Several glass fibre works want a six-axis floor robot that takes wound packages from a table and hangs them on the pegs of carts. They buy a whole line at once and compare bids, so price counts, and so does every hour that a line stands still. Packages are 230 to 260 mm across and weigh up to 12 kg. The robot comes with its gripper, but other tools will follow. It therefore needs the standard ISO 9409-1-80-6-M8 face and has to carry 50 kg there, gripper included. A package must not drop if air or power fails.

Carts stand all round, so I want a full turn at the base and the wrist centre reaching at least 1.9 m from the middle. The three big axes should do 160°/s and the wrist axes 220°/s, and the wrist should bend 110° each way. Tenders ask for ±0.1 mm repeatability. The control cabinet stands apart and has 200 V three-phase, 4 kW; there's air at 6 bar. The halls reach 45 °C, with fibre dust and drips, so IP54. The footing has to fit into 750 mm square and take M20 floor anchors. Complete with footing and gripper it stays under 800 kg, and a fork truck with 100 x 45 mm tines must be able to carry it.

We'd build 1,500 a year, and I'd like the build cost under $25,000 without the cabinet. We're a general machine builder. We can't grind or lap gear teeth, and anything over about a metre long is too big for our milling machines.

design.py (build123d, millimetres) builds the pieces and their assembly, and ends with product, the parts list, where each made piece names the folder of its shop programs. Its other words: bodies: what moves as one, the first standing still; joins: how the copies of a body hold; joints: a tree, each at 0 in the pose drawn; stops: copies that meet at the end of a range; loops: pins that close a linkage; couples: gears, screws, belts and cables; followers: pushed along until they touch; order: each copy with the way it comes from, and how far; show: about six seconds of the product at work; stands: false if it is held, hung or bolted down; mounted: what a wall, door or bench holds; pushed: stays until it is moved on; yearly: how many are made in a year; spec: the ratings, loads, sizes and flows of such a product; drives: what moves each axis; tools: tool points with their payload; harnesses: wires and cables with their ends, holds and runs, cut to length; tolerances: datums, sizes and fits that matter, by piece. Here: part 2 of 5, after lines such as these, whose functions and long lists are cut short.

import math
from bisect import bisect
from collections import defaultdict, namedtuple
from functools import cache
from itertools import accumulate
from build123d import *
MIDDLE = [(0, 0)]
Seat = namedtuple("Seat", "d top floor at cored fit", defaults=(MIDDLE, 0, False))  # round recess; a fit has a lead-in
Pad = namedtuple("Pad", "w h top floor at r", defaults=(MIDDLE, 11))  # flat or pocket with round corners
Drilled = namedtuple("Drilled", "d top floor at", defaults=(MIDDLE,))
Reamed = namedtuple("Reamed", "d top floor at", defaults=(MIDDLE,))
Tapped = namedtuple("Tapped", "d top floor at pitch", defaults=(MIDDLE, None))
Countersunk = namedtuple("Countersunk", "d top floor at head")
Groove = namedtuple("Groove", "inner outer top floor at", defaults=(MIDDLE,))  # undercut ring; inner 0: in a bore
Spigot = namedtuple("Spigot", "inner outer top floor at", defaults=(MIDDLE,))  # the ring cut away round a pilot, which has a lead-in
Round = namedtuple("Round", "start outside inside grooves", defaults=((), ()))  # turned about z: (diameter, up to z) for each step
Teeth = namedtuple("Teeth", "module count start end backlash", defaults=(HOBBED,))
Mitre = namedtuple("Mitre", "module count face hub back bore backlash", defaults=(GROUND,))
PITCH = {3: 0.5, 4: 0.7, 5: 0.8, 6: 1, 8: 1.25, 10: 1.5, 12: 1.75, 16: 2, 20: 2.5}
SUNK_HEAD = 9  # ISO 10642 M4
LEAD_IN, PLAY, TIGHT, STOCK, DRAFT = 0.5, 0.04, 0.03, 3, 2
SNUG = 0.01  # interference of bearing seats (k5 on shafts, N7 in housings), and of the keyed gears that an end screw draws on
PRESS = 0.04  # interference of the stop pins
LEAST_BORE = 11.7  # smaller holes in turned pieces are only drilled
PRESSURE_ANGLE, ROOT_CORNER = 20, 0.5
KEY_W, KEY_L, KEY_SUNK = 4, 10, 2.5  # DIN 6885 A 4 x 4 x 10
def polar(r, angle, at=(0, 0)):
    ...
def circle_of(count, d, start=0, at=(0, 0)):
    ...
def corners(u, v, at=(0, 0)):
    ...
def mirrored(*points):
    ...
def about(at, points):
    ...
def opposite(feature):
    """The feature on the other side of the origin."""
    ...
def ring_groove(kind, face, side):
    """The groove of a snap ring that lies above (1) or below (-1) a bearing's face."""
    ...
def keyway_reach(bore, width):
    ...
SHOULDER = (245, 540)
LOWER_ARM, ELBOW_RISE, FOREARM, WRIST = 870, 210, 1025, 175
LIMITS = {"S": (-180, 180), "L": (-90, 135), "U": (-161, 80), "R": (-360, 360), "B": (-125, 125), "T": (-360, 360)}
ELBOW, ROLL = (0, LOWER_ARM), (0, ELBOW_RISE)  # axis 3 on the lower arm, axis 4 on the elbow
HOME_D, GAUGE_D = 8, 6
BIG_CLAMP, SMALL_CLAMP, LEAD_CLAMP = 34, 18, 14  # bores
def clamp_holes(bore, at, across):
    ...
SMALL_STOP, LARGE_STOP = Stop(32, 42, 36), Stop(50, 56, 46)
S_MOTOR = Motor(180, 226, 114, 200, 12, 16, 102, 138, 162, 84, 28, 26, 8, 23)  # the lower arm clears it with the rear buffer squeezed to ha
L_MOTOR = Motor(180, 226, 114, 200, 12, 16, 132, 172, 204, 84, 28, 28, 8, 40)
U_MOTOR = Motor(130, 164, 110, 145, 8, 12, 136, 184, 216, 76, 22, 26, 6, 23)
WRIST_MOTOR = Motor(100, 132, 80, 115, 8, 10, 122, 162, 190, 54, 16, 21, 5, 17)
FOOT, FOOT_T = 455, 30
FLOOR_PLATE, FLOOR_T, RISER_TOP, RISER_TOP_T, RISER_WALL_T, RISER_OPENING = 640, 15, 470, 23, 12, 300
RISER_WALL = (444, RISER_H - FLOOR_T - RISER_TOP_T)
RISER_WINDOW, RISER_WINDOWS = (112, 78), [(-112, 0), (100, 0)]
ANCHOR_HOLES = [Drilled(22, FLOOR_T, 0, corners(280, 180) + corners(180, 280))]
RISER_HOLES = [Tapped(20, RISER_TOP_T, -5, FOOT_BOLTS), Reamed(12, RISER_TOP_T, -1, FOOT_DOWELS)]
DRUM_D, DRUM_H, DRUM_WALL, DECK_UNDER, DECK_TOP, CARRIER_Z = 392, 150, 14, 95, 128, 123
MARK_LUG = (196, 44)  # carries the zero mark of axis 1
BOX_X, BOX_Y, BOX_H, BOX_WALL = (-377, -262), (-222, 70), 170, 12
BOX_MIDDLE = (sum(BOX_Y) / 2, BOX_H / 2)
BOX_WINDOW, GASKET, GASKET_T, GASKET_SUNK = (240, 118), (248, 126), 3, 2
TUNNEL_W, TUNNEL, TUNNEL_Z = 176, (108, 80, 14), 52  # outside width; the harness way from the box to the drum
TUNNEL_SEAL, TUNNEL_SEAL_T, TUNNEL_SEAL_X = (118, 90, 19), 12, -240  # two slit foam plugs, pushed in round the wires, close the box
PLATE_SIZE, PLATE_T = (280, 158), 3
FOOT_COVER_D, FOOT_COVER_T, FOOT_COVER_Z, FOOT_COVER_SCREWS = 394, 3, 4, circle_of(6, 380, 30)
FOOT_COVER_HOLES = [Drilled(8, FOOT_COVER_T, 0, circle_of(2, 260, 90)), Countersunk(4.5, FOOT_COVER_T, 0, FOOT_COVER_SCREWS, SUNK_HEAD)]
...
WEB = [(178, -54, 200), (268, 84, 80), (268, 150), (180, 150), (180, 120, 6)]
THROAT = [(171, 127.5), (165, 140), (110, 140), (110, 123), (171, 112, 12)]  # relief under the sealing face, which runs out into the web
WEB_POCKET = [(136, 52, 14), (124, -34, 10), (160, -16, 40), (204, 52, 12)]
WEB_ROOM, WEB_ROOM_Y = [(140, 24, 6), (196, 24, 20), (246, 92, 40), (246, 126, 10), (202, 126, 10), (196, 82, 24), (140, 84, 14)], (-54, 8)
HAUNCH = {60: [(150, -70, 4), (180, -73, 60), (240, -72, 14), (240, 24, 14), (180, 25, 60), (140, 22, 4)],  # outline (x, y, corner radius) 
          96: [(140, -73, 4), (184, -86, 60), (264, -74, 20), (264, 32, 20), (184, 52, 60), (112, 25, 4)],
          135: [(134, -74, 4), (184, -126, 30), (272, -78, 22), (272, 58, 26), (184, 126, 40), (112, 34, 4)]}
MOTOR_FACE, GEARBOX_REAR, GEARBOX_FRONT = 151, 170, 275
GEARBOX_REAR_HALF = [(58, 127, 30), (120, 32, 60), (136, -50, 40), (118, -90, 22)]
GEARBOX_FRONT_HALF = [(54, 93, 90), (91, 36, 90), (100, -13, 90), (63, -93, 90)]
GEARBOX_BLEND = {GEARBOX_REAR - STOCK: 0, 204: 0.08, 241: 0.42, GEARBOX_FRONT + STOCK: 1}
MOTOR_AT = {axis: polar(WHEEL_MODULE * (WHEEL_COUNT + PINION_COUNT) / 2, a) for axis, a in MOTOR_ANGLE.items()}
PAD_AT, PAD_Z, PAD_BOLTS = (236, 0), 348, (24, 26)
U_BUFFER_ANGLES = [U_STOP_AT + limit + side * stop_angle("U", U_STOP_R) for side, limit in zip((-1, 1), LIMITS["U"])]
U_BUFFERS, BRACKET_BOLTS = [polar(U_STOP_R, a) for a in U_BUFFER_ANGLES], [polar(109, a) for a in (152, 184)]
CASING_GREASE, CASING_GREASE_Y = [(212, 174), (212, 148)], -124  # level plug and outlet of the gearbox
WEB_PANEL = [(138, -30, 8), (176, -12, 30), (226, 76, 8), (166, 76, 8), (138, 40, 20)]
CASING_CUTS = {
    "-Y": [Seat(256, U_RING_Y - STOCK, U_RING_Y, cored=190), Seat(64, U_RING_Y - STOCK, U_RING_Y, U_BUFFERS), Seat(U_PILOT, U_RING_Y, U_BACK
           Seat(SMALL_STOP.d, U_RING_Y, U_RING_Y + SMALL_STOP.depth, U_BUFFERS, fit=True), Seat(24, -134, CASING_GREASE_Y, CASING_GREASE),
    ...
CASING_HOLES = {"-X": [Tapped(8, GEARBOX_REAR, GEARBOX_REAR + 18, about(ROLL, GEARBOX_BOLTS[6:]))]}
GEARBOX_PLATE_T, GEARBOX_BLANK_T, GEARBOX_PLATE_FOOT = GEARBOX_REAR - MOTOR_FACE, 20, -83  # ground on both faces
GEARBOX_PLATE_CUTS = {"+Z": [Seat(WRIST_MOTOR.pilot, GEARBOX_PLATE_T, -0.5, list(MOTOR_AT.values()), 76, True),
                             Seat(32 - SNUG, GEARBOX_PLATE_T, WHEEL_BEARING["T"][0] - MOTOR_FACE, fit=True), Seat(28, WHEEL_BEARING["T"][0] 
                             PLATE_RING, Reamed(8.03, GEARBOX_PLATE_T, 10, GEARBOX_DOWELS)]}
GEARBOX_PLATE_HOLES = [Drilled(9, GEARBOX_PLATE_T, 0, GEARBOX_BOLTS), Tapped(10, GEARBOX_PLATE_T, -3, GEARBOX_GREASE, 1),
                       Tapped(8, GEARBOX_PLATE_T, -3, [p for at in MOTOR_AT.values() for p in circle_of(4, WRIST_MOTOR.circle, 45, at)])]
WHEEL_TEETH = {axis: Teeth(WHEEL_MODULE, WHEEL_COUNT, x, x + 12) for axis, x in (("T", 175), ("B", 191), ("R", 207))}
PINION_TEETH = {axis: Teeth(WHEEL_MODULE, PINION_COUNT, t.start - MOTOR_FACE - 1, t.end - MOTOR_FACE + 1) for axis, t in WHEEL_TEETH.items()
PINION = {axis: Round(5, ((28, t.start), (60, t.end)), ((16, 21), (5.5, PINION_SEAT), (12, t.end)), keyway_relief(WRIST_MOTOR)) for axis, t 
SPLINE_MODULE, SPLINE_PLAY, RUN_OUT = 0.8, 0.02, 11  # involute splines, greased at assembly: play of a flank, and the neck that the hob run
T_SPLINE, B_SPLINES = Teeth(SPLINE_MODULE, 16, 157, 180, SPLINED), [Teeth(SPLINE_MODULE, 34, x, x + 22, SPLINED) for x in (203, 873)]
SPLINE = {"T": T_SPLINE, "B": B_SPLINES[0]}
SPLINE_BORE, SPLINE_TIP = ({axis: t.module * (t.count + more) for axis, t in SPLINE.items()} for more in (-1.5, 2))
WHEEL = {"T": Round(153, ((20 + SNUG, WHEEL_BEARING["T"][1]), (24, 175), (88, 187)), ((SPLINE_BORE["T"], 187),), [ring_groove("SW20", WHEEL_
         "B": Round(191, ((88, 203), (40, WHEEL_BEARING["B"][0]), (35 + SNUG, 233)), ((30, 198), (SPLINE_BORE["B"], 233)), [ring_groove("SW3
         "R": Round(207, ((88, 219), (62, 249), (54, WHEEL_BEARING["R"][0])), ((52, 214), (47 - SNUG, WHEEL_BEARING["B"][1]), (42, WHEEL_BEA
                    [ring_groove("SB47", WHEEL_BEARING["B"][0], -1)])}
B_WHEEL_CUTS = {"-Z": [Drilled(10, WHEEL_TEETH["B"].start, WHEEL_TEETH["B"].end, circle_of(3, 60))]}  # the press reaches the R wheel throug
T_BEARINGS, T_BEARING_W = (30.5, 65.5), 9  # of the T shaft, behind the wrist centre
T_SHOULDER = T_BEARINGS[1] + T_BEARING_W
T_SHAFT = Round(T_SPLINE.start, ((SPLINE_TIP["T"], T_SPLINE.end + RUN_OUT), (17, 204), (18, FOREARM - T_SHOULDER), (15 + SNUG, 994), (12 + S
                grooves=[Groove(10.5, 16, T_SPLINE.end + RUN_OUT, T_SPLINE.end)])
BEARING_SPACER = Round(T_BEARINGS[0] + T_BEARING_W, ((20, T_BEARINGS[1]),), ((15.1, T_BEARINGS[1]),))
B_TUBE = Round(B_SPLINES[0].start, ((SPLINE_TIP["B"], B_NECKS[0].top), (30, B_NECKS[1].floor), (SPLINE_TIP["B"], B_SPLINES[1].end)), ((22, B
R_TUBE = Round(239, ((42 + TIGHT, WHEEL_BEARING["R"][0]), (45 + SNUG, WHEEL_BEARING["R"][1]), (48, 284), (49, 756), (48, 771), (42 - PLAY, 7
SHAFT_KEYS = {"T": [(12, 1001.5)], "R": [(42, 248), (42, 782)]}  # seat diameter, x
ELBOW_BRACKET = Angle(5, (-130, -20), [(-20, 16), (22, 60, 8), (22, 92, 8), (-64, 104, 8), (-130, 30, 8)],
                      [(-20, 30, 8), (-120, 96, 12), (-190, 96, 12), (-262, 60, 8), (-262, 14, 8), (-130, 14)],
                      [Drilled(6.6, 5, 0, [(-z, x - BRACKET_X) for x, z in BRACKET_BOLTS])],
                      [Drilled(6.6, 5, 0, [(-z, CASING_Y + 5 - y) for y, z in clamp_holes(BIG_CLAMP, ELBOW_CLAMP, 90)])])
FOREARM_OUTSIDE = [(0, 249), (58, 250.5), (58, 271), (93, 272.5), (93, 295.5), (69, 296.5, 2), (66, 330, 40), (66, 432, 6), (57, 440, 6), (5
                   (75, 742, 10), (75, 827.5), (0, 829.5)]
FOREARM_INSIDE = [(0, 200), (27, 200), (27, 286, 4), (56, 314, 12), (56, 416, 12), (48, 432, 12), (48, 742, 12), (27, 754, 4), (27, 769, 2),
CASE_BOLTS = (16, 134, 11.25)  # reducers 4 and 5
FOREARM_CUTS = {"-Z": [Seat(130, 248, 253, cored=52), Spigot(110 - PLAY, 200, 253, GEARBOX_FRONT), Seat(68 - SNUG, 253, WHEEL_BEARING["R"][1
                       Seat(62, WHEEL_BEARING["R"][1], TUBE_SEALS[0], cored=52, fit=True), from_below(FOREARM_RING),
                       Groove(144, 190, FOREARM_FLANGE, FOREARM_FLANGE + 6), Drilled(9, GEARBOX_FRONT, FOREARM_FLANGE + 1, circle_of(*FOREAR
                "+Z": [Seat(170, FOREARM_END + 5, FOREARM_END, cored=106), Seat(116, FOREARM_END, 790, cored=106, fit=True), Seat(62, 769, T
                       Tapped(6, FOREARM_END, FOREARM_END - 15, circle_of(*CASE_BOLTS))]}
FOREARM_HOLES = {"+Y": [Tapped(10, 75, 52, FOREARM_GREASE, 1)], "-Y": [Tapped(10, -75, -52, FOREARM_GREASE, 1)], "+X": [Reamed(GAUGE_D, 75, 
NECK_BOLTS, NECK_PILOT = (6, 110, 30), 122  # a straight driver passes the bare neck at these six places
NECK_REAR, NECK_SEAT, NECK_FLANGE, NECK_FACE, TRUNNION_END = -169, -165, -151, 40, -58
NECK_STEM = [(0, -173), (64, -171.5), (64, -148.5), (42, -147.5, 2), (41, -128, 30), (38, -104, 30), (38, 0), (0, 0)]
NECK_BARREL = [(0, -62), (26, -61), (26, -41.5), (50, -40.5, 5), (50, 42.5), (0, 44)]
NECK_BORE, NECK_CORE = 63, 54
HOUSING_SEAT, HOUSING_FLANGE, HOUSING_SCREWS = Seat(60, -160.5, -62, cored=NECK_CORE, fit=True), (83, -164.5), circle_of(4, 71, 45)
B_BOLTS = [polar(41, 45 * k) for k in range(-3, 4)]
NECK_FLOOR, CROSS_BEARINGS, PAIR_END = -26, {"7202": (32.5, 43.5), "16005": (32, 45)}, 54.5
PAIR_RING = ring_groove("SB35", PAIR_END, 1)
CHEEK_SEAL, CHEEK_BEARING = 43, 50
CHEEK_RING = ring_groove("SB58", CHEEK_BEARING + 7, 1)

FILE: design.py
NECK_CUTS = {"-X": [Seat(150, NECK_REAR - 5, NECK_REAR, cored=NECK_CORE), Seat(NECK_PILOT, NECK_REAR, NECK_SEAT, cored=NECK_CORE, fit=True),
                    Seat(HOUSING_FLANGE[0] + 1, NECK_SEAT, HOUSING_SEAT.top, cored=NECK_CORE), HOUSING_SEAT, Groove(88, 136, NECK_FLANGE, NECK_FLANGE + 6),
                    Drilled(9, NECK_SEAT, NECK_FLANGE + 1, circle_of(*NECK_BOLTS)), Tapped(4, HOUSING_SEAT.top, HOUSING_SEAT.top + 10, HOUSING_SCREWS)],
             "+Y": [Seat(120, NECK_FACE + 5, NECK_FACE, cored=58), Seat(66, NECK_FACE, NECK_FLOOR + 1, cored=58, fit=True), Seat(56, NECK_FLOOR, -30.5),
                    Tapped(8, NECK_FACE, NECK_FACE - 17.5, B_BOLTS)],
             "-Y": [Seat(70, TRUNNION_END - 5, TRUNNION_END), Spigot(45 + SNUG, 110, TRUNNION_END, -39), Seat(35 - SNUG, TRUNNION_END, -CROSS_BEARINGS["7202"][0], fit=True),
                    Seat(30, -CROSS_BEARINGS["7202"][0], -29), opposite(PAIR_RING)]}
NECK_HOLES = {"+Y": [Reamed(GAUGE_D, 64, 56, [(-158, 0)])], "+Z": [Reamed(GAUGE_D, 50, 42)]}
# Mitre gears: z from the apex. A shim behind each keyed one sets the backlash; an end screw and washer hold it.
SMALL_MITRE, LARGE_MITRE = Mitre(2.5, 15, 7, 22, 30, 12), Mitre(2.5, 21, 7, 36, 45.5, 20)
SHIM_T, END_SCREW = 0.5, {12: (4, 12), 20: (6, 16)}  # thread and length, by the gear's bore


def end_thread(bore, end, inward):
    d, length = END_SCREW[bore]
    return [Tapped(d, end, end + inward * length)]


B_MITRE, STEM_BEARINGS = LARGE_MITRE._replace(hub=44, back=34, bore=32 - SNUG), (34, 140)
B_STEM = Round(B_MITRE.back - 2, ((40 + SNUG, 160),), ((B_MITRE.bore, T_SHOULDER), (29.5, 129), (SPLINE_BORE["B"], 160)),
               [ring_groove("SB32", T_BEARINGS[0], -1), ring_groove("SW40", STEM_BEARINGS[1] + 7, 1)])
BEARING_HOUSING = Round(HOUSING_FLANGE[1], ((HOUSING_FLANGE[0], HOUSING_SEAT.top), (HOUSING_SEAT.d - PLAY / 2, HOUSING_SEAT.floor), (58, -STEM_BEARINGS[0])),
                        ((53.2, -149), (52 - SNUG, -STEM_BEARINGS[1]), (48, -STEM_BEARINGS[0] - 7), (52 - SNUG, -STEM_BEARINGS[0])))
HOUSING_CUTS = {"-Z": [Countersunk(4.5, HOUSING_FLANGE[1], HOUSING_SEAT.top, HOUSING_SCREWS, SUNK_HEAD)]}
T_SHAFT_END = {"+Z": end_thread(12, T_SHAFT.outside[-1][1], -1)}
CROSS_ENDS = (16.5, 71.5)
# The spur gear's hub clamps both inner rings against the collar
CROSS_SHAFT = Round(CROSS_ENDS[0], ((12 + SNUG, SMALL_MITRE.back + SHIM_T), (19, CROSS_BEARINGS["7202"][0]), (15 + SNUG, PAIR_END - 0.5), (12 + SNUG, CROSS_ENDS[1])))
# The front shaft's bearings are wider than its mitre gear, so it goes in complete
FRONT_SHAFT = Round(CROSS_ENDS[0], ((12 + SNUG, SMALL_MITRE.back + SHIM_T), (25 + SNUG, 40), (30, 45), (25 + SNUG, PAIR_END), (12 + SNUG, CROSS_ENDS[1])))
CROSS_KEYS, CROSS_THREADS = [(12, 23.5), (12, 63.5)], {"-Z": end_thread(12, CROSS_ENDS[0], 1), "+Z": end_thread(12, CROSS_ENDS[1], -1)}
SPUR_TEETH = Teeth(1.5, 28, 62, 72)
SPUR_STEP = SPUR_TEETH.module * SPUR_TEETH.count
SPUR = Round(PAIR_END, ((20, SPUR_TEETH.start), (45, SPUR_TEETH.end)), ((12, SPUR_TEETH.end),))
# The idler's bearing is held in the gear by a shoulder and a snap ring; one screw clamps its inner ring and the pin to the cheek
IDLER_TEETH, IDLER_BEARING = SPUR_TEETH._replace(start=61.5, end=74), (63, 71)
IDLER = Round(IDLER_TEETH.start, ((45, IDLER_TEETH.end),), ((23, IDLER_BEARING[0]), (26 - SNUG, IDLER_TEETH.end)), [ring_groove("SB26", IDLER_BEARING[1], 1)])
B_RING_Y, CHEEK_FACE, CHAMBER_FLOOR, FORK_GAP, T_FACE, NOSE_ROUND = 82, -73, -60.5, (-41, 59), 140, 29
IDLER_PIN = Round(50.5, ((10 + TIGHT, -CHAMBER_FLOOR), (14, IDLER_BEARING[0]), (10 + SNUG, IDLER_BEARING[1] - 0.5)), ((4.5, IDLER_BEARING[1] - 0.5),))
B_CASE_END, B_SCREW_SEAT, B_OUTPUT_END, B_PLATE_Y = 90, 84.5, 93, 94  # the end plate turns 1 clear of the output and 1.5 clear of its screws
B_CASE = Round(60, ((116 - PLAY, B_RING_Y), (148, B_CASE_END)), ((100.06, B_CASE_END),))
B_OUTPUT = Round(NECK_FACE - 4, ((66 - PLAY, NECK_FACE), (100, B_OUTPUT_END)), ((40, 50), (32.06, B_OUTPUT_END)))
B_INPUT = Round(24, ((LARGE_MITRE.bore + SNUG, LARGE_MITRE.back + SHIM_T), (32, 93.9), (20, 99)))
B_INPUT_KEY, B_INPUT_END = (LARGE_MITRE.bore, 36), {"-Z": end_thread(LARGE_MITRE.bore, B_INPUT.start, 1)}
B_END_PLATE = Round(B_CASE_END, ((148, B_PLATE_Y), (104 - PLAY, 100)), ((102, B_PLATE_Y), (20.06, 100)))
B_CASE_CUTS = {"+Z": [Drilled(6.6, B_PLATE_Y, B_RING_Y, circle_of(*CASE_BOLTS))]}
B_OUTPUT_CUTS = {"+Z": [Drilled(14, B_OUTPUT_END, B_SCREW_SEAT, B_BOLTS), Drilled(9, B_SCREW_SEAT, NECK_FACE, B_BOLTS)]}
B_COVER = Round(B_PLATE_Y, ((150, 102), (118, 108), (60, 112)), ((104, 100.5), (8, 112)))
B_COVER_CUTS = {"+Z": [Drilled(6.6, 102, B_PLATE_Y - 0.5, circle_of(*CASE_BOLTS)), Tapped(10, 112, 98, pitch=1)]}
T_BOLTS, FLANGE_BOLTS = (12, 107, 15), [polar(34, a) for a in (150, 210, 270, 330, 30)]
T_CASE = Round(117, ((90 - PLAY, T_FACE), (122, 156)), ((82.06, 156),))
T_PILOT_END = 162  # an anvil reaches the input shaft through the output's centre bore, which a cap then closes
T_OUTPUT = Round(119, ((82, 158), (40 - PLAY, T_PILOT_END)), ((16.06, 123.9), (20.06, 148.1), (16.06, 158), (28, T_PILOT_END)))
T_INPUT = Round(100.5, ((12 + SNUG, 114.5), (16, 124), (20, 148)))
T_INPUT_KEY, T_INPUT_END = (12, 107.5), {"-Z": end_thread(12, T_INPUT.start, 1)}
FLANGE_DOWEL = [(0, 29)]
T_CASE_CUTS = {"+Z": [Drilled(11, 156, 150, circle_of(*T_BOLTS)), Drilled(6.6, 150, T_FACE, circle_of(*T_BOLTS))]}
T_OUTPUT_CUTS = {"+Z": [Tapped(8, 158, 143, FLANGE_BOLTS), Reamed(6, 158, 151, FLANGE_DOWEL)]}
TOOL_BOLTS, TOOL_DOWEL = (6, 80, 0), [(0, 40)]  # ISO 9409-1-80-6-M8
FLANGE = Round(158, ((100, WRIST),), ((40, 163), (30, WRIST - 6), (50, WRIST)))
FLANGE_CUTS = {"+Z": [Seat(14, WRIST, 166, FLANGE_BOLTS), Drilled(9, 166, 157.5, FLANGE_BOLTS), Reamed(8, WRIST, WRIST - 10, TOOL_DOWEL)]}
FLANGE_HOLES = {"+Z": [Tapped(8, WRIST, 155, circle_of(*TOOL_BOLTS))], "-Z": [Reamed(6.03, FLANGE.start, 164, FLANGE_DOWEL)]}
CHEEK_LOBES, RING_R, T_HOUSING_D = (70, 48), 79, 124
COVER_BOLTS = mirrored((-50, 28), (8, 57), (62, 43), (112, 22))
FRONT_CROSS, FRONT_RING = [(2 * SPUR_STEP, 0)], ring_groove("SB47", CROSS_BEARINGS["16005"][1] + 8, 1)
WRIST_CUTS = {"+Y": [Seat(170, B_RING_Y + STOCK, B_RING_Y, cored=108), Seat(116, B_RING_Y, FORK_GAP[1] - 1, cored=108, fit=True),
                     Tapped(6, B_RING_Y, B_RING_Y - 17, circle_of(*CASE_BOLTS))],
              "-Y": [Pad(380, 180, CHEEK_FACE - STOCK, CHEEK_FACE, [(30, 0)], 41), Pad(2 * SPUR_STEP + 56, 56, CHEEK_FACE, CHAMBER_FLOOR, [(SPUR_STEP, 0)], 27),
                     Seat(66, CHEEK_FACE, CHAMBER_FLOOR, cored=50), Seat(58 - TIGHT, CHAMBER_FLOOR, -CHEEK_BEARING, fit=True),
                     Seat(55, -CHEEK_BEARING, -CHEEK_SEAL, fit=True), Seat(50, -CHEEK_SEAL, -40), opposite(CHEEK_RING),
                     Seat(47 - SNUG, CHAMBER_FLOOR, -CROSS_BEARINGS["16005"][0], FRONT_CROSS, fit=True),
                     Seat(43, -CROSS_BEARINGS["16005"][0], -22, FRONT_CROSS), opposite(FRONT_RING._replace(at=FRONT_CROSS)),
                     Seat(10, CHAMBER_FLOOR, -50, [(SPUR_STEP, 0)], fit=True), Tapped(4, -50, -39, [(SPUR_STEP, 0)]),
                     Tapped(5, CHEEK_FACE, CHEEK_FACE + 12, COVER_BOLTS)],
              "+X": [Seat(150, T_FACE + 2 * STOCK, T_FACE), Seat(90, T_FACE, 116, fit=True), Tapped(6, T_FACE, T_FACE - 17, circle_of(*T_BOLTS))]}
WRIST_HOLES = {"+Z": [Reamed(GAUGE_D, CHEEK_LOBES[0], 61, [(0, -50)]), Reamed(GAUGE_D, T_HOUSING_D / 2, 54, [(125, 0)])]}
GEAR_COVER_H, WRIST_VENT = 14, [(SPUR_STEP, 0)]  # grease outlet
GEAR_COVER_CUTS = {"-Z": [Pad(380, 180, -STOCK, 0, [(30, 0)], 41)],
                   "+Z": [Seat(10, GEAR_COVER_H, 6, COVER_BOLTS), Drilled(5.5, 6, -0.5, COVER_BOLTS), Tapped(10, GEAR_COVER_H, 4, WRIST_VENT, 1)]}

# ---------------------------------------------------------------- gripper (z from the tool flange)
ADAPTER_DISC = Round(-5, ((50 - PLAY, 0), (104, 12)), ((30, 12),))
ADAPTER_DISC_CUTS = {"-Z": [Drilled(9, 0, 12.5, circle_of(*TOOL_BOLTS)), Drilled(8.1, 0, 12.5, TOOL_DOWEL)]}
ADAPTER_TUBE, ADAPTER_END, ADAPTER_T, RIB_T = (54, 4, 12), 78, 10, 6  # tube: diameter, wall, start
ADAPTER_PLATE, ADAPTER_BOLTS, TOOL_CLIP = (140, 180), corners(55, 75), (0, -63)
ADAPTER_HOLES = [Drilled(9, ADAPTER_T, 0, ADAPTER_BOLTS), Drilled(15, ADAPTER_T, 0, circle_of(*TOOL_BOLTS)), Drilled(30, ADAPTER_T, 0),
                 Tapped(6, ADAPTER_T, -2, clamp_holes(SMALL_CLAMP, TOOL_CLIP, 90))]
GRIPPER_PLATE, GRIPPER_PLATE_T, GRIPPER_BOLTS = (170, 240), 12, corners(14, 50)
GRIPPER_PLATE_HOLES = [Tapped(8, GRIPPER_PLATE_T, -3, ADAPTER_BOLTS + GRIPPER_BOLTS)]
GRIPPER_BODY, JAW_Y, JAW_T, JAW_STROKE = (160, 150, 60), 100, 18, 25
HOLDING_VALVE, HOLDING_AT, HOLDING_SCREWS = (76, 22, 20), (0, 48), circle_of(2, 64)  # on the cylinder's ports
GRIPPER_CUTS = {"-X": [Tapped(4, -GRIPPER_BODY[0] / 2, 12 - GRIPPER_BODY[0] / 2, about(HOLDING_AT, HOLDING_SCREWS))]}
JAW_CUTS = {"+Y": [Tapped(8, JAW_Y + JAW_T, JAW_Y, corners(22, 14, (0, 30)))]}
FINGER_T, PAD_T, PAD_SIZE, PAD_CORNER, PAD_Z0 = 20, 8, (44, 200), 6, 120
FINGER = [(-36, 4, 5), (36, 4, 5), (36, 70, 40), (24, 330, 12), (-24, 330, 12), (-36, 70, 40)]
FINGER_HOLES = [Drilled(9, FINGER_T, 0, corners(22, 14, (0, 30)))]


# ================================================================ sketches and features
def spot(side, at, level):
    """The point at that level of a side's axis."""
    point = list(at)
    point.insert("XYZ".index(side[-1]), level)
    return Vector(*point)


def way(side):
    return spot(side, (0, 0), -1 if side[0] == "-" else 1)


def facing(side, level=0, at=(0, 0)):
    """A place whose z axis points to that side."""
    return Location(Plane(spot(side, at, level), x_dir=(0, 1, 0) if side[1] == "X" else (1, 0, 0), z_dir=way(side)))


def across(axis, level=0):
    return {"X": Plane.YZ.offset(level), "Y": Plane.XZ.offset(-level), "Z": Plane.XY.offset(level)}[axis]


def outline(points, plane=Plane.XY):
    """A polygon; a third number rounds that corner."""
    with BuildSketch(plane) as sketch:
        Polygon(*[p[:2] for p in points], align=None)
        for p in points:
            if len(p) > 2:
                fillet(sketch.vertices().sort_by_distance((*p[:2], 0))[0], p[2])
    return sketch.sketch


def discs(d, at=MIDDLE, plane=Plane.XY, bore=0):
    with BuildSketch(plane) as sketch:
        with Locations(*at):
            Circle(d / 2)
            if bore:
                Circle(bore / 2, mode=Mode.SUBTRACT)
    return sketch.sketch


def panels(w, h, r=0, at=MIDDLE, plane=Plane.XY):
    with BuildSketch(plane) as sketch:
        with Locations(*at):
            if 2 * r == min(w, h):
                SlotOverall(max(w, h), 2 * r, rotation=90 * (h > w))
            elif r:
                RectangleRounded(w, h, r)
            else:
                Rectangle(w, h)
    return sketch.sketch


def teardrop(large, small, length, plane=Plane.XY):
    """Two circles on the x axis and their tangents."""
    angle = math.degrees(math.acos((large - small) / length))
    a, b = polar(large, angle), polar(small, angle, (length, 0))
    with BuildSketch(plane) as sketch:
        with BuildLine():
            ThreePointArc(a, (-large, 0), (a[0], -a[1]))
            Line((a[0], -a[1]), (b[0], -b[1]))
            ThreePointArc((b[0], -b[1]), (length + small, 0), b)
            Line(b, a)
        make_face()
    return sketch.sketch


def lug(r, points, plane=Plane.XY):
    """A circle about the origin that runs out along its tangents into a polygon, given anticlockwise."""
    first, last = (polar(r, math.degrees(math.atan2(p[1], p[0]) + sign * math.acos(r / math.hypot(*p[:2])))) for p, sign in ((points[0], -1), (points[-1], 1)))
    with BuildSketch(plane) as sketch:
        add(outline([first, *points, last, (0, 0)]))
        Circle(r)
    return sketch.sketch


def pitch_of(thread):
    return thread.pitch or PITCH[thread.d]


def edge_ring(r, size):
    """What a chamfer takes off the end of a pilot."""
    with BuildPart() as part:
        revolve(outline([(r - size, 0), (r + size, 0), (r + size, -2 * size)], Plane.XZ), Axis.Z)
    return part.part


def machine(cuts):
    """Cuts a table of features into the part that is being built."""
    for side, features in cuts.items():
        down = -way(side)
        for f in features:
            mouth, depth = across(side[1], f.top), abs(f.top - f.floor)
            if isinstance(f, Pad):
                shape = panels(f.w, f.h, f.r, f.at, mouth)
            elif isinstance(f, (Groove, Spigot)):
                shape = discs(f.outer, f.at, mouth, f.inner)
            else:
                shape = discs(f.d, f.at, mouth)
            extrude(shape, depth, dir=down, mode=Mode.SUBTRACT)
            if isinstance(f, Tapped):
                extrude(discs(f.d - pitch_of(f), f.at, mouth), depth + 2 * pitch_of(f), dir=down, mode=Mode.SUBTRACT)
            if isinstance(f, Countersunk) or isinstance(f, Seat) and f.fit:
                edge = LEAD_IN if isinstance(f, Seat) else (f.head - f.d) / 2
                with Locations(*[facing(side, f.top, at) for at in f.at]):
                    Cone(f.d / 2 - LEAD_IN, f.d / 2 + edge, edge + LEAD_IN, align=(Align.CENTER, Align.CENTER, Align.MAX), mode=Mode.SUBTRACT)
            if isinstance(f, Spigot):
                with Locations(*[facing(side, f.top, at) for at in f.at]):
                    add(edge_ring(f.inner / 2, 2 * LEAD_IN), mode=Mode.SUBTRACT)


def contour(start, steps, sign, through=True):
    """(radius, z) along the steps of a turned piece, with a lead-in on each edge that stands out; sign: 1 outside, -1 in a bore."""
    points, z = [], start
    for k, (d, end) in enumerate(steps):
        before = sign * (d - steps[k - 1][0]) / 2 if k else 9
        after = sign * (d - steps[k + 1][0]) / 2 if k + 1 < len(steps) else 9 * through
        r, edge = d / 2, d / 2 - sign * LEAD_IN
        drilled = sign < 0 and d < LEAST_BORE
        points += [(edge, z), (r, z + LEAD_IN)] if before > 2 * LEAD_IN and not drilled else [(r, z)]
        points += [(r, end - LEAD_IN), (edge, end)] if after > 2 * LEAD_IN and not drilled else [(r, end)]
        z = end
    return points


def half_section(piece):
    end = piece.outside[-1][1]
    through = bool(piece.inside) and piece.inside[-1][1] == end
    bore = contour(piece.start, piece.inside, -1, through)
    axis = [] if through else [(0, end), (0, piece.inside[-1][1] if piece.inside else piece.start)]
    return outline(contour(piece.start, piece.outside, 1) + axis + bore[::-1], Plane.XZ)


def turned(piece, cuts=None, splines=()):
    with BuildPart() as part:
        revolve(half_section(piece), Axis.Z)
        machine({"+Z": piece.grooves})
        machine(cuts or {})
        for teeth in splines:
            extrude(tooth_gaps(teeth), teeth.end - teeth.start, mode=Mode.SUBTRACT)
    return part.part


def plate(shape, t, holes=(), cuts=None):
    with BuildPart() as part:
        extrude(shape, t)
        machine({"+Z": holes})
        machine(cuts or {})
    return part.part


def angle_piece(piece):
    """Sheet with its foot on z = 0 and its upright on y = 0, bent at an inside radius of one thickness."""
    t, (x0, x1) = piece.t, piece.span
    root = [(x0, 2 * t), (x1, 2 * t)]
    with BuildPart() as part:
        with BuildSketch(across("X", x0)):
            with Locations((2 * t, 2 * t)):
                Circle(2 * t)
                Circle(t, mode=Mode.SUBTRACT)
            Rectangle(2 * t, 2 * t, align=Align.MIN, mode=Mode.INTERSECT)
        extrude(amount=x1 - x0)
        extrude(outline(root + piece.foot), t)
        extrude(outline(root + piece.upright, Plane.XZ), -t)
        machine({"+Z": piece.foot_holes, "+Y": piece.upright_holes})
    return part.part


def keyseats(keys):
    return {"+X": [Pad(KEY_W, KEY_L, d / 2 + 0.5, d / 2 - KEY_SUNK, [(0, z)], KEY_W / 2) for d, z in keys]}


def flank(gear, steps):
    """(radius, half the tooth's angle) up an involute flank, from root to tip."""
    module, pitch_r, alpha = gear.module, gear.module * gear.count / 2, math.radians(PRESSURE_ANGLE)
    base, root, tip = pitch_r * math.cos(alpha), pitch_r - 1.25 * module, pitch_r + module
    points = []
    for k in range(steps + 1):
        r = root + (tip - root) * k / steps
        roll = math.acos(min(base / r, 1))
        points.append((r, math.degrees((math.pi * module / 2 - gear.backlash) / (2 * pitch_r) + math.tan(alpha) - alpha - math.tan(roll) + roll)))
    return points


def tooth_gaps(teeth):
    """The gaps of a spur gear with a tooth on +x."""
    side = [polar(r, 180 / teeth.count - half) for r, half in flank(teeth, 6)]
    other, out = [(x, -y) for x, y in side], side[-1][0] + teeth.module / 2
    with BuildSketch() as gap:
        with BuildLine():
            Spline(*side)
            Polyline(side[-1], (out, side[-1][1] + 0.3 * teeth.module), (out, other[-1][1] - 0.3 * teeth.module), other[-1])
            Spline(*other)
            Line(other[0], side[0])
        make_face()
    with BuildSketch(across("Z", teeth.start)) as sketch:
        with PolarLocations(0, teeth.count, 180 / teeth.count):
            add(gap.sketch)
    return sketch.sketch


def spline_outline(teeth):
    """The corners of the broach for a hub that slides on these teeth."""
    root, _, _, *upper = flank(teeth, 9)
    side = [(r, half + math.degrees(SPLINE_PLAY / r)) for r, half in (root, *upper[::2])]
    side[-1] = (side[-1][0] + teeth.module / 5, side[-1][1])
    return [polar(r, 360 * k / teeth.count + sign * half) for k in range(teeth.count) for sign in (-1, 1) for r, half in side[::-sign]]


def spur_gear(blank, teeth, keyway=None, spline=None, cuts=None):
    """keyway: bore, width, and the z that it runs to."""
    with BuildPart() as part:
        add(turned(blank, cuts))
        if spline:
            extrude(outline(spline_outline(spline)), blank.outside[-1][1], mode=Mode.SUBTRACT)
        extrude(tooth_gaps(teeth), teeth.end - teeth.start, mode=Mode.SUBTRACT)
        if keyway:
            bore, width, end = keyway
            reach = keyway_reach(bore, width)
            extrude(panels(reach, width, 0, [(reach / 2, 0)], across("Z", blank.start)), end - blank.start, mode=Mode.SUBTRACT)
    return part.part


def mitre_blank(gear):
    """(radius, z) round a mitre gear's blank: toe, tip cone, back cone and hub."""
    r, slant = gear.module * gear.count / 2, gear.module / math.sqrt(2)
    toe = 1 - gear.face / (r * math.sqrt(2))
    tip, heel = (r + slant, r - slant), (r - 1.5 * slant, r + 1.5 * slant)
    return [(gear.bore / 2, toe * heel[1]), (toe * heel[0], toe * heel[1]), (toe * tip[0], toe * tip[1]), tip, heel,
            (gear.hub / 2, heel[1]), (gear.hub / 2, gear.back), (gear.bore / 2, gear.back)]


def mitre_flank(gear, steps):
    """Points up one flank of the gap on +x, on the back cone: the involute of the equivalent spur gear."""
    r, count = gear.module * gear.count / 2, gear.count * math.sqrt(2)
    flat = [polar(radius, 180 / count - half) for radius, half in flank(gear._replace(count=count), steps)]
    return [Vector(u / math.sqrt(2), v, 2 * r - u / math.sqrt(2)) for u, v in flat]


def mitre_gap(gear, size):
    points = mitre_flank(gear, 16)
    side, root = [p * size for p in points[1::3]], (points[0] - Vector(0, ROOT_CORNER, 0)) * size
    other, out = [Vector(p.X, -p.Y, p.Z) for p in side], side[-1] + (side[-1] - side[-2]) * 2
    return Face(Wire([Edge.make_spline(side), *Wire.make_polygon([side[-1], out, (out.X, -out.Y, out.Z), other[-1]], close=False).edges(),
                      Edge.make_spline(other[::-1]), *Wire.make_polygon([other[0], (root.X, -root.Y, root.Z), root, side[0]], close=False).edges()]))


def mitre_gear(gear, stem=None, spline=None):
    """With a keyway, or on a hollow stem with a spline."""
    with BuildPart() as gap:
        loft([mitre_gap(gear, 0.62), mitre_gap(gear, 1.08)], ruled=True)
    with BuildPart() as part:
        revolve(outline(mitre_blank(gear), Plane.XZ), Axis.Z)
        with PolarLocations(0, gear.count, 180 / gear.count):
            add(gap.part, mode=Mode.SUBTRACT)
        if stem:
            revolve(half_section(stem), Axis.Z)
            machine({"+Z": stem.grooves})
            extrude(outline(spline_outline(spline)), stem.outside[-1][1], mode=Mode.SUBTRACT)
        else:
            reach = keyway_reach(gear.bore, KEY_W)
            extrude(panels(reach, KEY_W, 0, [(reach / 2, 0)]), gear.back, mode=Mode.SUBTRACT)
    return part.part


def arm_section(z, y0, y1, x0, x1):
    """A full oval across the lower arm; both halves lean in from the parting at x = 0."""
    y, half, power, edges = (y0 + y1) / 2, (y1 - y0) / 2, 2 / ARM_FULLNESS, []
    for reach in (x1, x0):
        lean = math.tan(math.radians(DRAFT)) * abs(reach)
        turns = [k * math.pi / 400 for k in range(401)]
        rise = [math.sin(t) ** power if 0 < k < 400 else 0 for k, t in enumerate(turns)]
        fine = [Vector(reach * r, y + (half - lean * r) * math.copysign(abs(math.cos(t)) ** power, math.cos(t)), z) for t, r in zip(turns, rise)]
        run = [0, *accumulate((b - a).length for a, b in zip(fine, fine[1:]))]
        spots = [(bisect(run, run[-1] * k / 12) - 1, run[-1] * k / 12) for k in range(1, 12)]
        points = [fine[0], *(fine[i] + (fine[i + 1] - fine[i]) * ((s - run[i]) / (run[i + 1] - run[i])) for i, s in spots), fine[-1]]
        ends = [Vector(sign * reach, -lean, 0).normalized() * (run[-1] / 12) for sign in (1, -1)]
        edges.append(Edge.make_spline(points, ends, parameters=list(range(13)), scale=False))
    return Face(Wire(edges))


def arm_sections(rows, count):
    """Sections at even steps, on curves that pass through the rows and never overshoot them."""
    rates = [[(v - u) / (b[0] - a[0]) for u, v in zip(a, b)] for a, b in zip(rows, rows[1:])]
    slopes = [rates[0], *([2 * p * q / (p + q) if p * q > 0 else 0 for p, q in zip(a, b)] for a, b in zip(rates, rates[1:])), rates[-1]]
    sections = []
    for i in range(count):
        z = rows[0][0] + (rows[-1][0] - rows[0][0]) * i / (count - 1)
        k = min(bisect([r[0] for r in rows], z), len(rows) - 1) - 1
        h = rows[k + 1][0] - rows[k][0]
        t = (z - rows[k][0]) / h
        sections.append(arm_section(*[(1 + 2 * t) * (1 - t) ** 2 * a + t * (1 - t) ** 2 * h * p + t * t * (3 - 2 * t) * b + t * t * (t - 1) * h * q
                                      for a, b, p, q in zip(rows[k], rows[k + 1], slopes[k], slopes[k + 1])]))
    return sections


def drafted(shape, height, edge=0, draft=DRAFT):
    """A drafted slab on a sketch, with its far edge rounded; a negative height goes behind the sketch."""
    plane = Plane(shape.face().center(), z_dir=shape.face().normal_at())
    with BuildPart() as part:
        extrude(shape.face().moved(plane.location.inverse()), abs(height), taper=draft)
        if edge:
            fillet(part.faces().sort_by(Axis.Z)[-1].edges(), edge)
        if height < 0:
            mirror(about=Plane.XY, mode=Mode.REPLACE)
    return part.part.moved(plane.location)

# ================================================================ castings: skin, hollow, and the machined piece
@cache
def base_skin():
    box_l, box_w = BOX_X[1] - BOX_X[0] + 5.6, BOX_Y[1] - BOX_Y[0] + 6
    r, lug_x, lug_w = DRUM_D / 2, sum(LUG_X) / 2, LUG_X[1] - LUG_X[0]
    with BuildPart() as part:
        add(drafted(panels(FOOT, FOOT, 14, plane=across("Z", -STOCK)), FOOT_T + STOCK + 2, 3, 1.2))
        revolve(outline([(0, 20), (r + 8, 20), (r + 7, FOOT_T + 2.5), (r, FOOT_T + 6, 4), (r - 6, DRUM_H, 4), (0, DRUM_H)], Plane.XZ), Axis.Z)
        add(drafted(panels(box_l, box_w, 10, [(sum(BOX_X) / 2 - 2.8, BOX_MIDDLE[0])], across("Z", -STOCK)), BOX_H + STOCK, 7, 1.2))
        add(drafted(panels(140, TUNNEL_W, 8, [(-220, 0)], across("Z", -STOCK)), DRUM_H + STOCK - 2, 6, 1.2))
        revolve(outline([(0, DECK_TOP + STOCK), (175, DECK_TOP + STOCK, 4), (177, DRUM_H + 1), (0, DRUM_H + 1)], Plane.XZ), Axis.Z, mode=Mode.SUBTRACT)
        # the stopper's beam, and a lug for each crush sleeve
        add(drafted(panels(lug_w + 4, 2 * (LUG_Y + LUG_T + 7), 8, [(lug_x, 0)], across("Z", -STOCK)), DRUM_H + STOCK - 4, 0, 1.2))
        for at in mirrored((lug_x, LUG_Y + LUG_T / 2)):
            add(drafted(panels(lug_w - 4, LUG_T + 2 * STOCK, 5, [at], across("Z", STOPPER_Z)), STOPPER_H, 2, 1.2))
        add(drafted(panels(40, 26, 6, [MARK_LUG], across("Z", 20)), DRUM_H - 26, 3, 1.2))
        add(drafted(discs(24, S_HOME, across("Z", 20)), DRUM_H - 19, draft=1.2))
    return part.part


@cache
def base_hollow():
    r = DRUM_D / 2 - DRUM_WALL
    with BuildPart() as part:
        revolve(outline([(0, -STOCK), (r, -STOCK), (r - 6, DECK_UNDER - STOCK, 24), (30, DECK_UNDER - STOCK), (30, DECK_TOP + STOCK), (0, DECK_TOP + STOCK)], Plane.XZ), Axis.Z)
        extrude(panels(*TUNNEL, [(0, TUNNEL_Z)], across("X", -160)), -130)
        extrude(panels(BOX_Y[1] - BOX_Y[0] - 2 * BOX_WALL, BOX_H - 2 * BOX_WALL, 12, [BOX_MIDDLE], across("X", BOX_X[0] + 18)), BOX_X[1] - BOX_X[0] - 20 - BOX_WALL)
        extrude(panels(*BOX_WINDOW, 12, [BOX_MIDDLE], across("X", BOX_X[0] + 18)), -30)
        extrude(discs(20, BASE_EARTHS, across("X", BASE_EARTH_X - STOCK)), 12, mode=Mode.SUBTRACT)
        extrude(panels(32, 78, 4, [BASE_CLAMP]), BASE_CLAMP_Z, mode=Mode.SUBTRACT)
        extrude(outline([(-274, 110), (-290, 126), (-290, BOX_H), (-274, BOX_H)], Plane.XZ), FOOT / 2, both=True, mode=Mode.SUBTRACT)  # wall behind the stopper
    return part.part


@cache
def head_skin():
    r, x, z = RING_D / 2, *SHOULDER
    with BuildPart() as part:
        loft([outline(points, across("Y", y)) for y, points in CHEEK.items()])
        revolve(outline([(x, L_RING_Y - STOCK), (x + r, L_RING_Y - STOCK), (x + r - 3, 150, 60), (x + r - 20, RING_OUT, 10), (x, RING_OUT)], across("Z", z)), Axis((x, 0, z), (0, 1, 0)))
        for pocket in CHEEK_POCKETS:
            loft([outline([(max(p[0], rear), *p[1:]) for p in pocket], across("Y", y)) for y, rear in ((90, -86), (146, -44))], mode=Mode.SUBTRACT)
        add(drafted(outline(CHEEK_FRONT_POCKET, across("Y", 90)), -70, 4), mode=Mode.SUBTRACT)
        revolve(outline([(0, DECK_Z - STOCK), (PLATFORM_D / 2 - 4, DECK_Z - STOCK), (PLATFORM_D / 2 - 4, PLATFORM_TOP + STOCK, 8), (0, PLATFORM_TOP + STOCK)], Plane.XZ), Axis.Z)
        extrude(discs(18, [polar(PLATFORM_D / 2 - 7, a) for a in (214, 236, 259, 281, 304)], across("Z", DECK_Z - STOCK)), 44)
        extrude(outline(BEAM, across("Y", -FORK_Y - STOCK)), -FORK_Y - STOCK - 120)
        extrude(outline(REAR_BEAM, across("Y")), FORK_Y + STOCK, both=True)
        extrude(panels(110, 46, 12, [(FORK_X, FORK_Z)], across("Y", 100)), 100 - FORK_Y - STOCK)
        extrude(discs(82, L_BUFFERS, across("Y", L_RING_Y - STOCK)), -80)
        extrude(panels(28, 56, 14, [(x + L_HOME[0], z + L_HOME[1] - 14)], across("Y", L_HOME_Y[0])), L_HOME_Y[0] - L_HOME_Y[1])
        # gear chambers, motor recess and the pockets under the beams
        revolve(outline([(x, 60), (x + 134, 60), (x + 133, 110, 4), (x + 45, 110), (x + 46, L_PLATE_Y + STOCK), (x + RECESS_D / 2 - 4, L_PLATE_Y + STOCK, 4),
                         (x + RECESS_D / 2 + 4, RING_OUT + 5), (x, RING_OUT + 5)], across("Z", z)), Axis((x, 0, z), (0, 1, 0)), mode=Mode.SUBTRACT)
        revolve(outline([(0, 180), (135, 180), (135, 244, 6), (64, 244, 3), (62, S_BEARING[0] - 1), (47, S_BEARING[0] - 1), (47, 243), (32, 243), (32, 270), (0, 270)],
                        Plane.XZ), Axis.Z, mode=Mode.SUBTRACT)
        for pocket, ceiling in BEAM_POCKETS:
            extrude(outline(pocket, across("Z", 180)), ceiling - 180, mode=Mode.SUBTRACT)
        extrude(discs(DOG_BOSS, [(DOG_R, 0)], across("Z", DECK_Z - STOCK)), 70)
    return part.part


@cache
def fork_bracket_skin():
    middle = across("X")
    with BuildPart() as part:
        for side in (-1, 1):
            add(drafted(panels(*FORK_FRAME, 12, [FORK_MIDDLE], middle), side * 22, 3))
            add(drafted(outline(FORK_WEB, middle), side * 11, 3))
            add(drafted(panels(60, 76, 30, [(FORK_EYE[0], FORK_EYE[1] - 6)], middle), side * 10, 4))
            add(drafted(panels(FORK_FOOT_T + 8, 44, 3, [(-FORK_FOOT_T / 2, 0)], middle), side * 52, 1.5, 1.2))
        for side in (-1, 1):
            add(drafted(panels(*FORK_WINDOW, 8, [FORK_MIDDLE], across("X", side * 22)), -side * 22), mode=Mode.SUBTRACT)
            for d, at in ((32, FORK_EYE), (22, (-128, 8))):
                add(drafted(discs(d, [at], across("X", side * 12)), -side * 12), mode=Mode.SUBTRACT)
    return part.part


@cache
def balancer_bracket_skin():
    with BuildPart() as part:
        add(drafted(lug(NOSE_R, NOSE_OUTLINE, across("Z", -STOCK)), NOSE_T + STOCK + 2, 2))
        add(drafted(discs(NOSE_BOSS[0]), NOSE_BOSS[1] + STOCK, 8))
    return part.part


@cache
def lower_arm_skin():
    with BuildPart() as part:
        loft(arm_sections(ARM_ROWS, 22))
        extrude(discs(142, [BALANCER_TOP], across("Y", -184)), -64)
        extrude(discs(54, [U_STOP_PIN], across("Y", U_STOP_Y + STOCK)), 34)
        for at, (d, outer, inner) in (((0, 0), LOWER_HUB), (ELBOW, UPPER_HUB)):
            extrude(discs(d, [at], across("Y", outer - STOCK)), outer - inner - 2 * STOCK)
            with Locations(facing("-Y", outer - STOCK, at)):
                Cone(d / 2 - 6, d / 2 + 14, 40, align=(Align.CENTER, Align.CENTER, Align.MIN), mode=Mode.SUBTRACT)
        extrude(outline(about(BALANCER_TOP, BALANCER_POCKET), across("Y", -82)), 120, mode=Mode.SUBTRACT)
        extrude(panels(*ARM_PANEL, across("Y", -80)), 10, mode=Mode.SUBTRACT)
        extrude(outline(about(BALANCER_TOP, EYE_POCKET), across("Y", PIN_WALL_Y)), 100, mode=Mode.SUBTRACT)
    return part.part


@cache
def lower_arm_hollow():
    with BuildPart() as part:
        loft(arm_sections(ARM_ROOM, 9))
        loft(arm_sections(ARM_UPPER_ROOM, 4))
        extrude(discs(76, [L_STOP_PIN], across("Y", -50)), -70, mode=Mode.SUBTRACT)
        extrude(panels(240, 14, 0, [L_STOP_PIN], across("Y", -44)), -64, mode=Mode.SUBTRACT)  # rib that ties the boss to both edges
        extrude(discs(24, [L_HOME], across("Y", -8)), -30, mode=Mode.SUBTRACT)
        extrude(discs(60, [U_STOP_PIN], across("Y", -190)), -80, mode=Mode.SUBTRACT)
        for side, at, y in CORE_HOLES:
            out = way(side)
            extrude(discs(20, circle_of(*CORE_COVER_BOLTS, at), across("Y", y - 18 * out.Y)), 30, dir=out, mode=Mode.SUBTRACT)
            extrude(discs(CORE_HOLE_D, [at], across("Y", y - 30 * out.Y)), 80, dir=out)
    return part.part


def gearbox_outline(share, plane=Plane.XY, at=(0, 0)):
    half = [tuple(a + (b - a) * share for a, b in zip(p, q)) for p, q in zip(GEARBOX_REAR_HALF, GEARBOX_FRONT_HALF)]
    points = [(0, half[0][1] + 3), *half, (0, half[-1][1] - 3), *[(-y, z, r) for y, z, r in half[::-1]]]
    return outline(about(at, points), plane)


@cache
def elbow_casing_skin():
    parting = across("Y")
    with BuildPart() as part:
        loft([gearbox_outline(share, across("X", x), ROLL) for x, share in GEARBOX_BLEND.items()])
        add(drafted(lug(CASING_R, WEB, parting), STOCK - U_RING_Y, 2, 1.2))
        add(drafted(lug(CASING_R, WEB, parting), -CASING_Y - STOCK, 5, 1.2))
        loft([outline(points, across("Z", z)) for z, points in HAUNCH.items()])
        for side in (-1, 1):
            add(drafted(panels(72, 60, 4, [(PAD_AT[0], PAD_Z + 4 - 30)], parting), side * 38, 2))
        for angle in U_BUFFER_ANGLES:  # ears for the buffers
            add(drafted(parting * Rot(Z=angle) * Pos(U_STOP_R - 44, 0) * teardrop(40, 29, 44), STOCK - U_RING_Y, 2, 1.2))
        add(drafted(panels(30, 50, 15, about((0, 10), U_HOME), parting), STOCK - U_RING_Y, 2, 1.2))
        add(drafted(outline(WEB_PANEL, across("Y", U_RING_Y - STOCK)), -4, 2, 10), mode=Mode.SUBTRACT)
        add(drafted(discs(U_PILOT - 2 * STOCK, plane=across("Y", U_RING_Y - STOCK)), -56, 2, 1.2), mode=Mode.SUBTRACT)
        add(drafted(discs(196, plane=across("Y", CASING_Y + STOCK)), CASING_Y - U_PLATE_Y, 3), mode=Mode.SUBTRACT)
        add(drafted(outline(WEB_POCKET, across("Y", CASING_Y + STOCK)), 80, 6), mode=Mode.SUBTRACT)
        for at in CASING_GREASE:
            add(drafted(discs(23, [at], across("Y", CASING_GREASE_Y + 20)), 20 + STOCK))
        add(drafted(discs(56, U_BUFFERS[1:], across("Y", -64)), -42, 3))
        extrude(discs(70, plane=parting), 60, both=True, mode=Mode.SUBTRACT)
        extrude(outline(THROAT, parting), 150, both=True, mode=Mode.SUBTRACT)
    return part.part


@cache
def elbow_casing_hollow():
    with BuildPart() as part:
        with BuildSketch(across("X", GEARBOX_REAR - STOCK)) as chamber:
            with Locations(ROLL):
                Circle(62)
                with Locations(*MOTOR_AT.values()):
                    Circle(40)
            fillet(chamber.vertices().filter_by(lambda v: abs(math.dist((v.X, v.Y), ROLL) - 62) < 0.01), 10)
        extrude(amount=236 - GEARBOX_REAR + STOCK)
        extrude(discs(104, [ROLL], across("X", 230)), 100)
        for y in WEB_ROOM_Y:
            add(drafted(outline(WEB_ROOM, across("Y")), -y, 4))
        extrude(outline([(86, 94, 4), (150, 30), (150, 96, 8)], across("Y", 4)), 22)  # behind the buffer's seat
    return part.part


@cache
def forearm_skin():
    with BuildPart() as part:
        revolve(outline(FOREARM_OUTSIDE, Plane.XZ), Axis.Z)
    return part.part


@cache
def forearm_hollow():
    with BuildPart() as part:
        revolve(outline(FOREARM_INSIDE, Plane.XZ), Axis.Z)
    return part.part


@cache
def neck_skin():
    with BuildPart() as part:
        revolve(outline([(p[1], p[0], *p[2:]) for p in NECK_STEM]), Axis.X)
        revolve(outline(NECK_BARREL), Axis.Y)
    return part.part


@cache
def neck_hollow():
    with BuildPart() as part:
        extrude(discs(NECK_CORE, plane=across("X", -19)), -195)
        extrude(discs(NECK_BORE, plane=across("X", -19)), HOUSING_SEAT.floor + 17)
        extrude(discs(NECK_BORE - STOCK, plane=across("Y", NECK_FLOOR)), -110)
    return part.part


@cache
def wrist_body_skin():
    parting, length = across("Y"), 2 * SPUR_STEP
    slope = 180 - LIMITS["B"][1]
    apex = length - NOSE_ROUND / math.sin(math.radians(slope))
    with BuildPart() as part:
        add(drafted(teardrop(*CHEEK_LOBES, length, parting), STOCK - CHEEK_FACE, draft=1.2))
        add(drafted(teardrop(RING_R - 3, CHEEK_LOBES[1], length, parting), -72, 12, 1.2))
        add(drafted(discs(2 * RING_R, plane=across("Y", FORK_GAP[1])), FORK_GAP[1] - B_RING_Y - STOCK))
        add(drafted(panels(length + 48, 48, 24, [(SPUR_STEP, 0)], across("Y", CHEEK_FACE - STOCK)), CHEEK_FACE - CHAMBER_FLOOR, 3), mode=Mode.SUBTRACT)
        add(drafted(discs(109, plane=across("Y", B_RING_Y + STOCK)), B_RING_Y + STOCK - FORK_GAP[1] + 1), mode=Mode.SUBTRACT)
        revolve(outline([(92, 0), (94, 50), (106, T_HOUSING_D / 2, 8), (T_FACE + STOCK, T_HOUSING_D / 2), (T_FACE + STOCK + 1.5, 0)]), Axis.X)
        upper, lower = polar(120, slope, (apex, 0)), polar(120, -slope, (apex, 0))
        extrude(outline([(apex, 0, NOSE_ROUND), upper, (-100, upper[1]), (-100, lower[1]), lower], across("Y", FORK_GAP[0])), FORK_GAP[0] - FORK_GAP[1], mode=Mode.SUBTRACT)
    return part.part


@cache
def wrist_body_hollow():
    with BuildPart() as part:
        extrude(panels(110, 47, 23.5, [(2 * SPUR_STEP + 31.5, 0)], across("Y", -26)), -60)
        extrude(discs(84, plane=across("X", 119)), 66)
    return part.part


@cache
def gear_cover_skin():
    large, small = (r - 1.5 for r in CHEEK_LOBES)
    with BuildPart() as part:
        add(drafted(teardrop(large, small, 2 * SPUR_STEP, across("Z", -STOCK)), GEAR_COVER_H + STOCK, 6))
        add(drafted(teardrop(large - 20, small - 20, 2 * SPUR_STEP, across("Z", -STOCK)), GEAR_COVER_H + STOCK - 6, 4, 5), mode=Mode.SUBTRACT)
    return part.part


def casting(skin, hollow, cuts, holes=None):
    with BuildPart() as part:
        add(skin)
        if hollow:
            add(hollow, mode=Mode.SUBTRACT)
        machine(cuts)
        machine(holes or {})
    return part.part


def make_base():
    return casting(base_skin(), base_hollow(), BASE_CUTS, LUG_HOLES)


def make_head():
    return casting(head_skin(), None, HEAD_CUTS)


def make_fork_bracket():
    return casting(fork_bracket_skin(), None, FORK_CUTS)


def make_balancer_bracket():
    return casting(balancer_bracket_skin(), None, NOSE_CUTS, {"+X": [NOSE_GREASE]})


def make_lower_arm():
    return casting(lower_arm_skin(), lower_arm_hollow(), ARM_CUTS)


def make_elbow_casing():
    return casting(elbow_casing_skin(), elbow_casing_hollow(), CASING_CUTS, CASING_HOLES)


def make_forearm():
    return casting(forearm_skin(), forearm_hollow(), FOREARM_CUTS, FOREARM_HOLES)


def make_neck():
    return casting(neck_skin(), neck_hollow(), NECK_CUTS, NECK_HOLES)


def make_wrist_body():
    return casting(wrist_body_skin(), wrist_body_hollow(), WRIST_CUTS, WRIST_HOLES)


def make_gear_cover():
    return casting(gear_cover_skin(), None, GEAR_COVER_CUTS)


# ================================================================ riser and base fittings
def make_floor_plate():
    return plate(panels(FLOOR_PLATE, FLOOR_PLATE, 10), FLOOR_T, ANCHOR_HOLES + [Drilled(RISER_OPENING, FLOOR_T, 0)])


def riser_wall_outline():
    with BuildSketch() as sketch:
        Rectangle(*RISER_WALL)
        add(panels(*RISER_WINDOW, RISER_WINDOW[1] / 2, RISER_WINDOWS), mode=Mode.SUBTRACT)
    return sketch.sketch


def make_riser_wall():
    return plate(riser_wall_outline(), RISER_WALL_T)


def make_riser_top():
    return plate(panels(RISER_TOP, RISER_TOP, 6), RISER_TOP_T, RISER_HOLES + [Drilled(RISER_OPENING, RISER_TOP_T, 0)])


def make_cable_tube():
    return turned(CABLE_TUBE, CABLE_TUBE_CUTS)


def make_foot_cover():
    return plate(discs(FOOT_COVER_D), FOOT_COVER_T, FOOT_COVER_HOLES)


def stopper_cuts():
    """The steps that are milled off the stopper's block."""
    (rear, front), (keel_w, keel_l, keel_h), over = STOPPER_X, KEEL, 14

    def step(x0, x1, top, floor):
        return Pad(x1 - x0, keel_l + 2 * over, top, floor, [((x0 + x1) / 2, 0)])

    return {"+Z": [Pad(front - rear + 2 * over, 26, STOPPER_H, 0, mirrored(((front + rear) / 2, STOPPER_T / 2 + 13))),
                   step(rear - over, STOPPER_HEEL[0], STOPPER_H, STOPPER_HEEL[1])],
            "-Z": [step(rear - over, -keel_w / 2, -keel_h, 0), step(keel_w / 2, front + over, -keel_h, 0), step(STOPPER_CHIN[0], front + over, 0, STOPPER_CHIN[1])]}


def make_stopper():
    with BuildPart() as part:
        extrude(panels(STOPPER_X[1] - STOPPER_X[0], KEEL[1], 0, [(sum(STOPPER_X) / 2, 0)], across("Z", -KEEL[2])), KEEL[2] + STOPPER_H)
        machine(stopper_cuts())
    return part.part


def make_stopper_keeper():
    return plate(panels(*KEEPER), KEEPER_T, [Drilled(6.6, KEEPER_T, 0, KEEPER_HOLES)])


def make_crush_sleeve():
    return turned(CRUSH_SLEEVE, CRUSH_SLEEVE_CUTS)


def stop_pin(stop):
    return Round(-stop.depth, ((stop.d + PRESS, stop.stand),))


def make_stop_pin():
    return turned(stop_pin(SMALL_STOP))


def make_large_stop_pin():
    return turned(stop_pin(LARGE_STOP))


def make_tunnel_seal():
    return plate(panels(*TUNNEL_SEAL), TUNNEL_SEAL_T, [TUNNEL_SEAL_HOLE])  # its knife slit has no width


def make_connector_plate():
    with BuildSketch() as sketch:
        RectangleRounded(*PLATE_SIZE, 6)
        add(panels(*HEAVY_WINDOW, 3, HEAVY_AT), mode=Mode.SUBTRACT)
    return plate(sketch.sketch, PLATE_T, PLATE_HOLES)


def make_battery_board():
    return plate(panels(*BOARD_SIZE), BOARD_T, [Drilled(3.2, BOARD_T, 0, corners(*BOARD_HOLES))])


# ================================================================ head and lower arm fittings
def make_s_pinion():
    return spur_gear(S_PINION, S_PINION_TEETH, (S_MOTOR.shaft, S_MOTOR.key, S_MOTOR.reach))


def make_l_input_gear():
    return spur_gear(L_INPUT, L_INPUT_TEETH, (L_MOTOR.shaft, L_MOTOR.key, L_MOTOR.reach))


def make_u_input_gear():
    return spur_gear(U_INPUT, U_INPUT_TEETH, (U_MOTOR.shaft, U_MOTOR.key, U_MOTOR.reach))


def make_l_motor_plate():
    return turned(L_PLATE, L_PLATE_CUTS)


def make_u_motor_plate():
    return turned(U_PLATE, U_PLATE_CUTS)

def make_balancer_pin():
    return turned(BALANCER_PIN, BALANCER_PIN_CUTS)


def make_side_guard():
    return angle_piece(SIDE_GUARD)


def make_centre_guard():
    return angle_piece(CENTRE_GUARD)


def make_hub_cover():
    return plate(discs(HUB_COVER_D), COVER_T, [Drilled(6.6, COVER_T, 0, circle_of(*HUB_COVER_BOLTS))])


def make_core_cover():
    return plate(discs(CORE_COVER_D), COVER_T, [Drilled(6.6, COVER_T, 0, circle_of(*CORE_COVER_BOLTS))])


def make_cable_rail():
    return plate(outline(RAIL_SIDE + [(-x, y, r) for x, y, r in RAIL_SIDE[::-1]]), RAIL_T, RAIL_HOLES)


# ================================================================ elbow gearbox and wrist
def make_elbow_bracket():
    return angle_piece(ELBOW_BRACKET)


def gearbox_plate_outline():
    with BuildSketch() as sketch:
        add(gearbox_outline(0))
        split(bisect_by=across("Y", GEARBOX_PLATE_FOOT), keep=Keep.BOTTOM)
    return sketch.sketch


def make_gearbox_plate():
    return plate(gearbox_plate_outline(), GEARBOX_PLATE_T, GEARBOX_PLATE_HOLES, GEARBOX_PLATE_CUTS)


def wrist_pinion(axis):
    return spur_gear(PINION[axis], PINION_TEETH[axis], (WRIST_MOTOR.shaft, WRIST_MOTOR.key, WRIST_MOTOR.reach))


def make_r_pinion():
    return wrist_pinion("R")


def make_b_pinion():
    return wrist_pinion("B")


def make_t_pinion():
    return wrist_pinion("T")


def make_r_wheel():
    bore, end = WHEEL["R"].inside[-1]
    return spur_gear(WHEEL["R"], WHEEL_TEETH["R"], (bore, KEY_W, end))


def make_b_wheel():
    return spur_gear(WHEEL["B"], WHEEL_TEETH["B"], spline=SPLINE["B"], cuts=B_WHEEL_CUTS)


def make_t_wheel():
    return spur_gear(WHEEL["T"], WHEEL_TEETH["T"], spline=SPLINE["T"])


def make_r_tube():
    return turned(R_TUBE, keyseats(SHAFT_KEYS["R"]))


def make_b_tube():
    return turned(B_TUBE, splines=B_SPLINES)


def make_t_shaft():
    return turned(T_SHAFT, keyseats(SHAFT_KEYS["T"]) | T_SHAFT_END, [T_SPLINE])


def make_bearing_spacer():
    return turned(BEARING_SPACER)


def make_bearing_housing():
    return turned(BEARING_HOUSING, HOUSING_CUTS)


def make_small_mitre_gear():
    return mitre_gear(SMALL_MITRE)


def make_large_mitre_gear():
    return mitre_gear(LARGE_MITRE)


def make_b_mitre_pinion():
    return mitre_gear(B_MITRE, B_STEM, SPLINE["B"])


def make_cross_shaft():
    return turned(CROSS_SHAFT, keyseats(CROSS_KEYS) | CROSS_THREADS)


def make_front_cross_shaft():
    return turned(FRONT_SHAFT, keyseats(CROSS_KEYS) | CROSS_THREADS)


def make_spur_gear():
    return spur_gear(SPUR, SPUR_TEETH, (SPUR.inside[0][0], KEY_W, SPUR_TEETH.end))


def make_idler_gear():
    return spur_gear(IDLER, IDLER_TEETH)


def make_idler_pin():
    return turned(IDLER_PIN)


def make_reducer_cover():
    return turned(B_COVER, B_COVER_CUTS)
